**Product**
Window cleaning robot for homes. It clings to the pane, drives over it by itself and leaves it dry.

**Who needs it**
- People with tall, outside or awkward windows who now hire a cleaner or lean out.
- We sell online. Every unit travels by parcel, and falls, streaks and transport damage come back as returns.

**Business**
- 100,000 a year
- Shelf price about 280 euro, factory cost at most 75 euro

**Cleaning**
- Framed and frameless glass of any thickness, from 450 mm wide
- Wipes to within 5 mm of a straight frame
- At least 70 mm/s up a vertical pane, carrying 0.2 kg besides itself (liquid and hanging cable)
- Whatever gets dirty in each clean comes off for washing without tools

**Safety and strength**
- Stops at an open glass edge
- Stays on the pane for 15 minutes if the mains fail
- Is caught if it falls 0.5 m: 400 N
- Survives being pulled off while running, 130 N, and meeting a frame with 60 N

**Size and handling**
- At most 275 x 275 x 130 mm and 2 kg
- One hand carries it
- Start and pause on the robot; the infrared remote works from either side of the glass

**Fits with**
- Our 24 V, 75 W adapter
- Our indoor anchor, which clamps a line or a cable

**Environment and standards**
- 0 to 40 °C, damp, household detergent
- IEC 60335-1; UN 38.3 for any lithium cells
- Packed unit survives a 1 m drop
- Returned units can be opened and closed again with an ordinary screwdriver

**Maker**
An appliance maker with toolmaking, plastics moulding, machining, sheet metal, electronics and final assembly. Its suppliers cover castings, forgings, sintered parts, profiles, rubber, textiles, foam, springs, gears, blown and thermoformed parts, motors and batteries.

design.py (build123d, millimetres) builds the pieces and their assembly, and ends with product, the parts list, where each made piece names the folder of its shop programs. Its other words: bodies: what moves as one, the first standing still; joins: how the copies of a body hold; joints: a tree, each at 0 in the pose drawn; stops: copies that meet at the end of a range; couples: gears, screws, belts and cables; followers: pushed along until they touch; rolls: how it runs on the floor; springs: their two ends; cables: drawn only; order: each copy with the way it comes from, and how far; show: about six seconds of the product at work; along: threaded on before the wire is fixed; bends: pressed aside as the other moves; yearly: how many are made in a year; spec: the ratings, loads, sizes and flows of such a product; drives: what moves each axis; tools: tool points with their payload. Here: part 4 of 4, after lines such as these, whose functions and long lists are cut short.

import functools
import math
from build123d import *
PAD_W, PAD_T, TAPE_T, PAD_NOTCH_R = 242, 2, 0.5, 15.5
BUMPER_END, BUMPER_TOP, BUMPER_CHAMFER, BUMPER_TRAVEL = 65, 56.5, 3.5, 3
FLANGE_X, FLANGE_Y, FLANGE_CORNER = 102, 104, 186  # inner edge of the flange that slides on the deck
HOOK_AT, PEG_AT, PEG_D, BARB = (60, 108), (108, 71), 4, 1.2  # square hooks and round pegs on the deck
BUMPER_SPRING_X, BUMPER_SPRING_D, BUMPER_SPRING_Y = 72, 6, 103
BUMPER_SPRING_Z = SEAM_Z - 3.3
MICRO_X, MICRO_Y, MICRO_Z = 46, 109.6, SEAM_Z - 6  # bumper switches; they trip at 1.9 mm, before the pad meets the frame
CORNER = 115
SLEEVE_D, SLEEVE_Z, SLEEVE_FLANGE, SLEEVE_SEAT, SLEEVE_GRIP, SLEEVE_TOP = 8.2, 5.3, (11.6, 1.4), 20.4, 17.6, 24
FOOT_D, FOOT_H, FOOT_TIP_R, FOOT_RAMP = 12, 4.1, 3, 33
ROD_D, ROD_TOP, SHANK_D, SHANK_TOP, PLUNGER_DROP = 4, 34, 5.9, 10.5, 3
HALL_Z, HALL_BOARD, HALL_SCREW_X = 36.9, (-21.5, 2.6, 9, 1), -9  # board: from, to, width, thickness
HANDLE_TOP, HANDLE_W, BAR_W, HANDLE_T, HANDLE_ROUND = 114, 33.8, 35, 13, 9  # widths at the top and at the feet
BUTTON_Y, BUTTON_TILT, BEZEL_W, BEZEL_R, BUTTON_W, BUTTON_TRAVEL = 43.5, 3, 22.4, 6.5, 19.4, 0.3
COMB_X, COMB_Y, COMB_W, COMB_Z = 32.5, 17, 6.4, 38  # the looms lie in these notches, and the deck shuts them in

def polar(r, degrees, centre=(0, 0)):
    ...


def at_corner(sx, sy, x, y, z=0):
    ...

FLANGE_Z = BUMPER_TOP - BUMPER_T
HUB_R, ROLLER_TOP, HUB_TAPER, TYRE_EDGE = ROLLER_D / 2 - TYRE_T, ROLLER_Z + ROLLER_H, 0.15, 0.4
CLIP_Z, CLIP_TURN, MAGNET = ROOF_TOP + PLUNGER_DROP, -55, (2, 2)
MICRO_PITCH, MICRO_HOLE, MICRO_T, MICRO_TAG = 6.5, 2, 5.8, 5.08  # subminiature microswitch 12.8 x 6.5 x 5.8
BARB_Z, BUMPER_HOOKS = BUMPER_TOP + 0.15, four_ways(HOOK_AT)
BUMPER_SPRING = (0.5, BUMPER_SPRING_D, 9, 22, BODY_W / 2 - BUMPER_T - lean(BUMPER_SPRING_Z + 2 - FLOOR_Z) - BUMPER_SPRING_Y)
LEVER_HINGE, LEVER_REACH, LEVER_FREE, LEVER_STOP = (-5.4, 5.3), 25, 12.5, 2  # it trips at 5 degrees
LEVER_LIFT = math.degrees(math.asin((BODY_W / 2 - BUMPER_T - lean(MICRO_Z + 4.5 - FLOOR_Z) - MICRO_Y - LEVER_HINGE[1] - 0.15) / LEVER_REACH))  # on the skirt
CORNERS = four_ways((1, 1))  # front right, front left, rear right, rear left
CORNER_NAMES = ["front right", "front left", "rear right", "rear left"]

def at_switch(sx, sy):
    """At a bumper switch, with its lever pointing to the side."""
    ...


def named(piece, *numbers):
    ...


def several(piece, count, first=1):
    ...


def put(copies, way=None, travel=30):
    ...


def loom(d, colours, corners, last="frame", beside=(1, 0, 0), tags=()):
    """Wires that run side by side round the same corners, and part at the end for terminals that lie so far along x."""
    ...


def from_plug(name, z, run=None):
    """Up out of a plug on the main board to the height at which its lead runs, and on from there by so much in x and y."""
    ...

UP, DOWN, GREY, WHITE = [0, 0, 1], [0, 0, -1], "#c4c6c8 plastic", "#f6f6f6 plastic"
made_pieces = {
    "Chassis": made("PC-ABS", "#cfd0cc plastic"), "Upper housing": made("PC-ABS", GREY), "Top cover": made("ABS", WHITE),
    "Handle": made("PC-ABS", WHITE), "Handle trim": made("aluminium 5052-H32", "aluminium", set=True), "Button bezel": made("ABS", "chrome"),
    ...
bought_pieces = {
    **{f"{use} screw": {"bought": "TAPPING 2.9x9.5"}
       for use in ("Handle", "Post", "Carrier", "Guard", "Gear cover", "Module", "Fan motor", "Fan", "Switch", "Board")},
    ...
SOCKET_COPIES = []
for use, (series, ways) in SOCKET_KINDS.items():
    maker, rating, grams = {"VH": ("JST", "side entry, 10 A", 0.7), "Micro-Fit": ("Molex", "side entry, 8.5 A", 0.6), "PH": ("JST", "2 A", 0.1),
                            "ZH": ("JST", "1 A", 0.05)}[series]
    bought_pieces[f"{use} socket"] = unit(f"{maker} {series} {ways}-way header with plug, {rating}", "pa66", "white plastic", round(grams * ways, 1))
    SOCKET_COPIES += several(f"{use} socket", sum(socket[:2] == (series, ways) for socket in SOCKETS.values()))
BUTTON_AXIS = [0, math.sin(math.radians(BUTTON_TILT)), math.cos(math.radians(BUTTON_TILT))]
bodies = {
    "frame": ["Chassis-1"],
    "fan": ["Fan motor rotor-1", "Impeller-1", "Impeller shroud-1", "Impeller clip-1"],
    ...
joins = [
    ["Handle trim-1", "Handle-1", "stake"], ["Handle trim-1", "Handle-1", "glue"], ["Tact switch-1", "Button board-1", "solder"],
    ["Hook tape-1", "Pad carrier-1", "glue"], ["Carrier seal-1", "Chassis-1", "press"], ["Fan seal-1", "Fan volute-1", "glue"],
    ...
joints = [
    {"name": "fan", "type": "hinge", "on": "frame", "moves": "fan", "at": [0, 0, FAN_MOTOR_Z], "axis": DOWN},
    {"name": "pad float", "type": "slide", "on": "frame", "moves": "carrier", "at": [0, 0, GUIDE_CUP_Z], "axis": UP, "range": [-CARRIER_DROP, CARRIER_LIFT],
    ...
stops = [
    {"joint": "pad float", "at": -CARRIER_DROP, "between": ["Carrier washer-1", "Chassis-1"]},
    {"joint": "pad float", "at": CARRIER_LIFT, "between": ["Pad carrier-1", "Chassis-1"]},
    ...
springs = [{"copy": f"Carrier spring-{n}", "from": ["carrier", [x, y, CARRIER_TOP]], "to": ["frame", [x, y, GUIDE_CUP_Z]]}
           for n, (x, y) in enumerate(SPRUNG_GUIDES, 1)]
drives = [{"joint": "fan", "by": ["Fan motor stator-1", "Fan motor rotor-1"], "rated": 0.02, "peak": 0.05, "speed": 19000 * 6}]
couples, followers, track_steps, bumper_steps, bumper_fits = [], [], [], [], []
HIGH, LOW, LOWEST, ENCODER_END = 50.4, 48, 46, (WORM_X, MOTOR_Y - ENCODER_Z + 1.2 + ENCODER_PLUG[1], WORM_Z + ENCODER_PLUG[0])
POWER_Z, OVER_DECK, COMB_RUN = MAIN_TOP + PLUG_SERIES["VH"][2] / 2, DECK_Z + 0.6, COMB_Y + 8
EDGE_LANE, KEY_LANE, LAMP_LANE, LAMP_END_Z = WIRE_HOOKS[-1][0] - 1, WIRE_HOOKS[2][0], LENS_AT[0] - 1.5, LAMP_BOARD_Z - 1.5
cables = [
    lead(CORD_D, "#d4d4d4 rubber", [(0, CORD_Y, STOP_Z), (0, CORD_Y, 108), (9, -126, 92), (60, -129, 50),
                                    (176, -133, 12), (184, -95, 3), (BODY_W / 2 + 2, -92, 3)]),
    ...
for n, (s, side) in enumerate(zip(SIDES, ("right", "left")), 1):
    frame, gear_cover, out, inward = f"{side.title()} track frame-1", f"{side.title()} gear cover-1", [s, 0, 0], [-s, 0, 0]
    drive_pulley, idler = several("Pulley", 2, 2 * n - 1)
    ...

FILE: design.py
for n, (name, (sx, sy)) in enumerate(zip(CORNER_NAMES, CORNERS), 1):
    end, axis_at = f"{name.split()[0]} bumper", [sx * CORNER, sy * CORNER]
    if end not in bodies:
        bodies[end] = [f"Bumper-{(n + 1) // 2}"]
        joints += [{"name": end, "type": "slide", "on": "frame", "moves": end, "at": [0, sy * FLANGE_Y, FLANGE_Z], "axis": [0, -sy, 0], "range": [0, BUMPER_TRAVEL]}]
        stops += [{"joint": end, "at": at, "between": [bodies[end][0], "Upper housing-1"]} for at in (0, BUMPER_TRAVEL)]
        stops += [{"joint": end, "at": BUMPER_TRAVEL, "between": [bodies[end][0], "Chassis-1"]}]
    bodies[end] += [f"Corner post-{n}", f"Plunger sleeve-{n}", f"Edge sensor board-{n}", f"Sensor screw-{n}", *several("Post screw", 2, 2 * n - 1)]
    bodies |= {f"{name} roller": [f"Roller hub-{n}", f"Roller tyre-{n}"], f"{name} plunger": [f"Plunger-{n}", f"Plunger clip-{n}", f"Plunger magnet-{n}"],
               f"{name} lever": [f"Bumper switch lever-{n}"]}
    joins += [[f"Plunger sleeve-{n}", f"Corner post-{n}", "press"], [f"Roller tyre-{n}", f"Roller hub-{n}", "overmould"],
              [f"Plunger clip-{n}", f"Plunger-{n}", "snap"], [f"Plunger magnet-{n}", f"Plunger-{n}", "press"], [f"Bumper switch-{n}", "Chassis-1", "press"]]
    joints += [{"name": f"{name} roller", "type": "hinge", "on": end, "moves": f"{name} roller", "at": [*axis_at, ROLLER_TOP - 4], "axis": UP},
               {"name": f"{name} plunger", "type": "slide", "on": end, "moves": f"{name} plunger", "at": [*axis_at, SLEEVE_TOP], "axis": UP,
                "range": [-PLUNGER_DROP, SLEEVE_Z - FOOT_H], "lifted": True},
               {"name": f"{name} switch", "type": "hinge", "on": "frame", "moves": f"{name} lever", "axis": DOWN if sx == sy else UP,
                "range": [LEVER_LIFT - LEVER_FREE, LEVER_LIFT - LEVER_STOP], "at": list((at_switch(sx, sy) * Pos(*LEVER_HINGE, MICRO_T / 2)).position)}]
    stops += [{"joint": f"{name} plunger", "at": -PLUNGER_DROP, "between": [f"Plunger clip-{n}", f"Corner post-{n}"]},
              {"joint": f"{name} plunger", "at": SLEEVE_Z - FOOT_H, "between": [f"Plunger-{n}", f"Plunger sleeve-{n}"]}]
    followers += [{"joint": f"{name} switch", "between": [f"Bumper switch lever-{n}", bodies[end][0]], "toward": -1}]
    springs += [{"copy": f"Plunger spring-{n}", "from": [f"{name} plunger", [*axis_at, SHANK_TOP]], "to": [end, [*axis_at, SLEEVE_SEAT]]},
                {"copy": f"Bumper spring-{n}", "from": ["frame", [sx * BUMPER_SPRING_X, sy * BUMPER_SPRING_Y, BUMPER_SPRING_Z]],
                 "to": [end, [sx * BUMPER_SPRING_X, sy * (BUMPER_SPRING_Y + BUMPER_SPRING[4]), BUMPER_SPRING_Z]]}]
    # The sensor's lead is plugged in after its bumper goes on; its upright run in the slot takes up the bumper's travel
    to_sensor = [(sx * 76, sy * 76, OVER_DECK), (sx * 88, sy * 88, OVER_DECK), (sx * 88, sy * 88, HALL_Z - 1.5), at_corner(sx, sy, HALL_BOARD[0], 0, HALL_Z - 1.5)]
    to_switch = [(sx * MICRO_X, sy * 92, MICRO_Z + MICRO_T / 2), (sx * MICRO_X, sy * (MICRO_Y - 5), MICRO_Z + MICRO_T / 2)]
    tags = (-sx * MICRO_TAG, 0)  # common and normally open
    if sy > 0:
        cables += [*loom(0.9, "red black yellow", [*from_plug(f"{name} edge", OVER_DECK, (0, 10)), (sx * EDGE_LANE, -50, OVER_DECK),
                                                   (sx * EDGE_LANE, EDGE_LANE, OVER_DECK), *to_sensor[1:]], end),
                   *loom(0.9, "green black", [*from_plug(f"{name} bumper", HIGH), (sx * 58, -72, HIGH), (sx * COMB_X, -COMB_RUN, HIGH), (sx * COMB_X, 50, HIGH),
                                              (sx * MICRO_X, 72, 40), *to_switch], tags=tags)]
    else:
        cables += [*loom(0.9, "red black yellow", [*from_plug(f"{name} edge", OVER_DECK, (sx * 8, 0)), *to_sensor], end, beside=(0, 1, 0)),
                   *loom(0.9, "green black", [*from_plug(f"{name} bumper", LOW), (sx * 67, -88, LOW), (sx * 67, -88, to_switch[0][2]),
                                              (sx * MICRO_X, -88, to_switch[0][2]), to_switch[1]], tags=tags)]
    bumper_steps += [
        {"group": f"{name} roller", "steps": [put([f"Roller hub-{n}"]), put([f"Roller tyre-{n}"], UP)]},
        {"group": f"{name} corner", "steps": [
            put([f"Plunger-{n}"]), put([f"Plunger magnet-{n}"], UP, 10), put([f"Plunger spring-{n}"], UP, 40), put([f"Plunger sleeve-{n}"], UP, 40),
            put([f"@{name} roller"], UP, 40), put([f"Corner post-{n}"], UP),
            put([f"Plunger clip-{n}"], [*polar(-1, math.degrees(math.atan2(sy, sx)) + CLIP_TURN), 0], 18),
            put([f"Edge sensor board-{n}"], UP), put([f"Sensor screw-{n}"], UP)]},
    ]
    if sx < 0:
        bumper_steps += [{"group": end, "steps": [put(bodies[end][:1]), *[put([f"@{c} corner"], DOWN, 50) for c in CORNER_NAMES[n - 2:n]],
                                                  put(several("Post screw", 4, 2 * n - 3), UP)]}]
        # A bumper comes in level and a little raised, squeezes its springs end on, drops over the hooks, and is let go under their barbs
        squeeze = [0, -sy * (BARB + 0.4), 0]
        bumper_fits += [{"put": [f"@{end}"], "path": [squeeze, [0, 0, BARB_Z + BARB + 0.2 - FLANGE_Z], [0, sy * 70, 0]],
                         "aside": {lever: squeeze for lever in named("Bumper switch lever", n - 1, n)}}]

order = [
    put(["Chassis-1"]), put(["Lamp lens-1"], UP), put(["Lamp board-1"], UP), put(["Lamp screw-1"], UP),
    put(["Switch gasket-1"], UP), put(["Power switch-1", "Power switch lever-1"], UP), put(several("Switch screw", 2), UP),
    put(["Switch slider-1"], DOWN), put(several("Track gasket", 2), UP), *track_steps, put(["@right track"], UP, 60), put(["@left track"], UP, 60),
    put(several("Module screw", 8), UP),
    {"group": "volute", "steps": [put(["Fan volute-1"]), put(["Fan seal-1"], DOWN)]}, put(["@volute"], UP, 50),
    {"group": "impeller", "steps": [put(["Impeller-1"]), put(["Impeller shroud-1"], DOWN)]},
    {"group": "fan", "steps": [
        put(["Fan lid-1"]), put(["Fan motor bracket-1", "Fan motor driver-1", "Fan motor stator-1", "Fan motor rotor-1", *several("Fan motor bearing", 2)], UP),
        put(several("Fan motor screw", 3), UP), put(["@impeller"], DOWN), {"put": ["Impeller clip-1"], "path": [[-6, 0, 0], [0, 0, -20]]}]},
    put(["@fan"], UP, 50), put(several("Fan screw", 3), UP),
    put(["Carrier seal-1"], DOWN), put(several("Carrier spring", 4), DOWN), put(["Pad carrier-1"], DOWN), put(several("Carrier washer", 8), UP),
    put(several("Carrier screw", 8), UP), put(["Hook tape-1"], DOWN), put(["@squeegee 1"], DOWN), put(["@squeegee 2"], DOWN),
    put(several("Squeegee screw", 4), DOWN),
    *[put([f"Bumper switch-{n}", f"Bumper switch lever-{n}"], UP) for n in range(1, 5)], put(several("Bumper spring", 4), UP),
    put(["Battery-1"], UP, 40), put(["Battery pad-1"], UP),
    {"group": "main board", "steps": [put(["Main board-1"]), put([*SOCKET_COPIES, "Vacuum sensor-1"], UP)]}, put(["@main board"], UP),
    put(several("Board screw", 4), UP), put(["Vacuum tube-1"], UP, 40),
    {"group": "deck", "steps": [put(["Upper housing-1"]), put(["Buzzer-1"], UP)]}, put(["@deck"], UP, 40),
    *bumper_steps, *bumper_fits,
    # The cord is threaded through cover and anchor plate before its stop is crimped; the cover then slides down it
    put(["Cord grip-1"], UP), put(["Cord stop-1"], UP), put(["Cord anchor-1"], UP), put(several("Anchor screw", 2), UP),
    {"group": "button board", "steps": [put(["Button board-1"]), put(["Tact switch-1", "Tact switch stem-1"], BUTTON_AXIS)]},
    {"group": "handle", "steps": [put(["Handle-1"]), put(["Cord grommet-1"], UP, 50), put(["@button board"], BUTTON_AXIS), put(["Start button-1"], BUTTON_AXIS),
                                  put(["Button bezel-1"], BUTTON_AXIS), put(["Handle trim-1"], UP, 60)]},
    {"group": "cover", "steps": [put(["Top cover-1"]), put(["@handle"], UP), put(several("Handle screw", 4), DOWN)]},
    put(["@cover"], UP, 40), put(several("Housing screw", 6), DOWN, 55), put(several("Carrier plug", 6), DOWN), put(["Pad-1"], DOWN),
]

product = {
    "name": "Window cleaning robot",
    "yearly": 100000,
    "pieces": {**{name: {"folder": name.lower().replace(" ", "_"), **piece} for name, piece in made_pieces.items()}, **bought_pieces},
    "bodies": bodies, "joins": joins, "joints": joints, "stops": stops, "couples": couples, "followers": followers, "springs": springs,
    "bends": [["Carrier seal-1", "Pad carrier-1"]], "drives": drives, "cables": cables, "order": order,
    "tools": [{"on": "Pad-1", "at": [0, PAD_W / 2 - 20, 0], "payload_kg": 0.2}],
    "rolls": {"along": [0, 1, 0], "wheels": [["right track", "Pulley-1"], ["right idler", "Pulley-2"], ["left track", "Pulley-3"], ["left idler", "Pulley-4"]]},
    "show": [
        {"move": {"start": -BUTTON_TRAVEL, "fan": 360}, "seconds": 0.5},
        {"move": {"start": 0, "fan": 1080}, "seconds": 0.5},
        {"move": {"roll": 200, "fan": 4680}, "seconds": 2.5, "steady": True},
        {"move": {"front bumper": BUMPER_TRAVEL, "front right roller": 180, "front left roller": -180, "fan": 5400}, "seconds": 0.5},
        {"move": {"front bumper": 0, "roll": 40, "fan": 8280}, "seconds": 2, "steady": True},
    ],
    "spec": {"size": [247, 246, 115], "grams": 1800, "volts": 24, "watts": 75, "loads": [
        {"on": "Handle-1", "newtons": 130, "way": UP, "at": [0, 0, HANDLE_TOP - HANDLE_T]},  # pulled off the pane with the fan running
        {"on": "Cord stop-1", "newtons": 400, "way": UP},  # caught by its cord after a fall of 0.5 m
        {"joint": "front bumper", "newtons": 60}, {"joint": "right track", "newton_metres": 0.8}]},
}
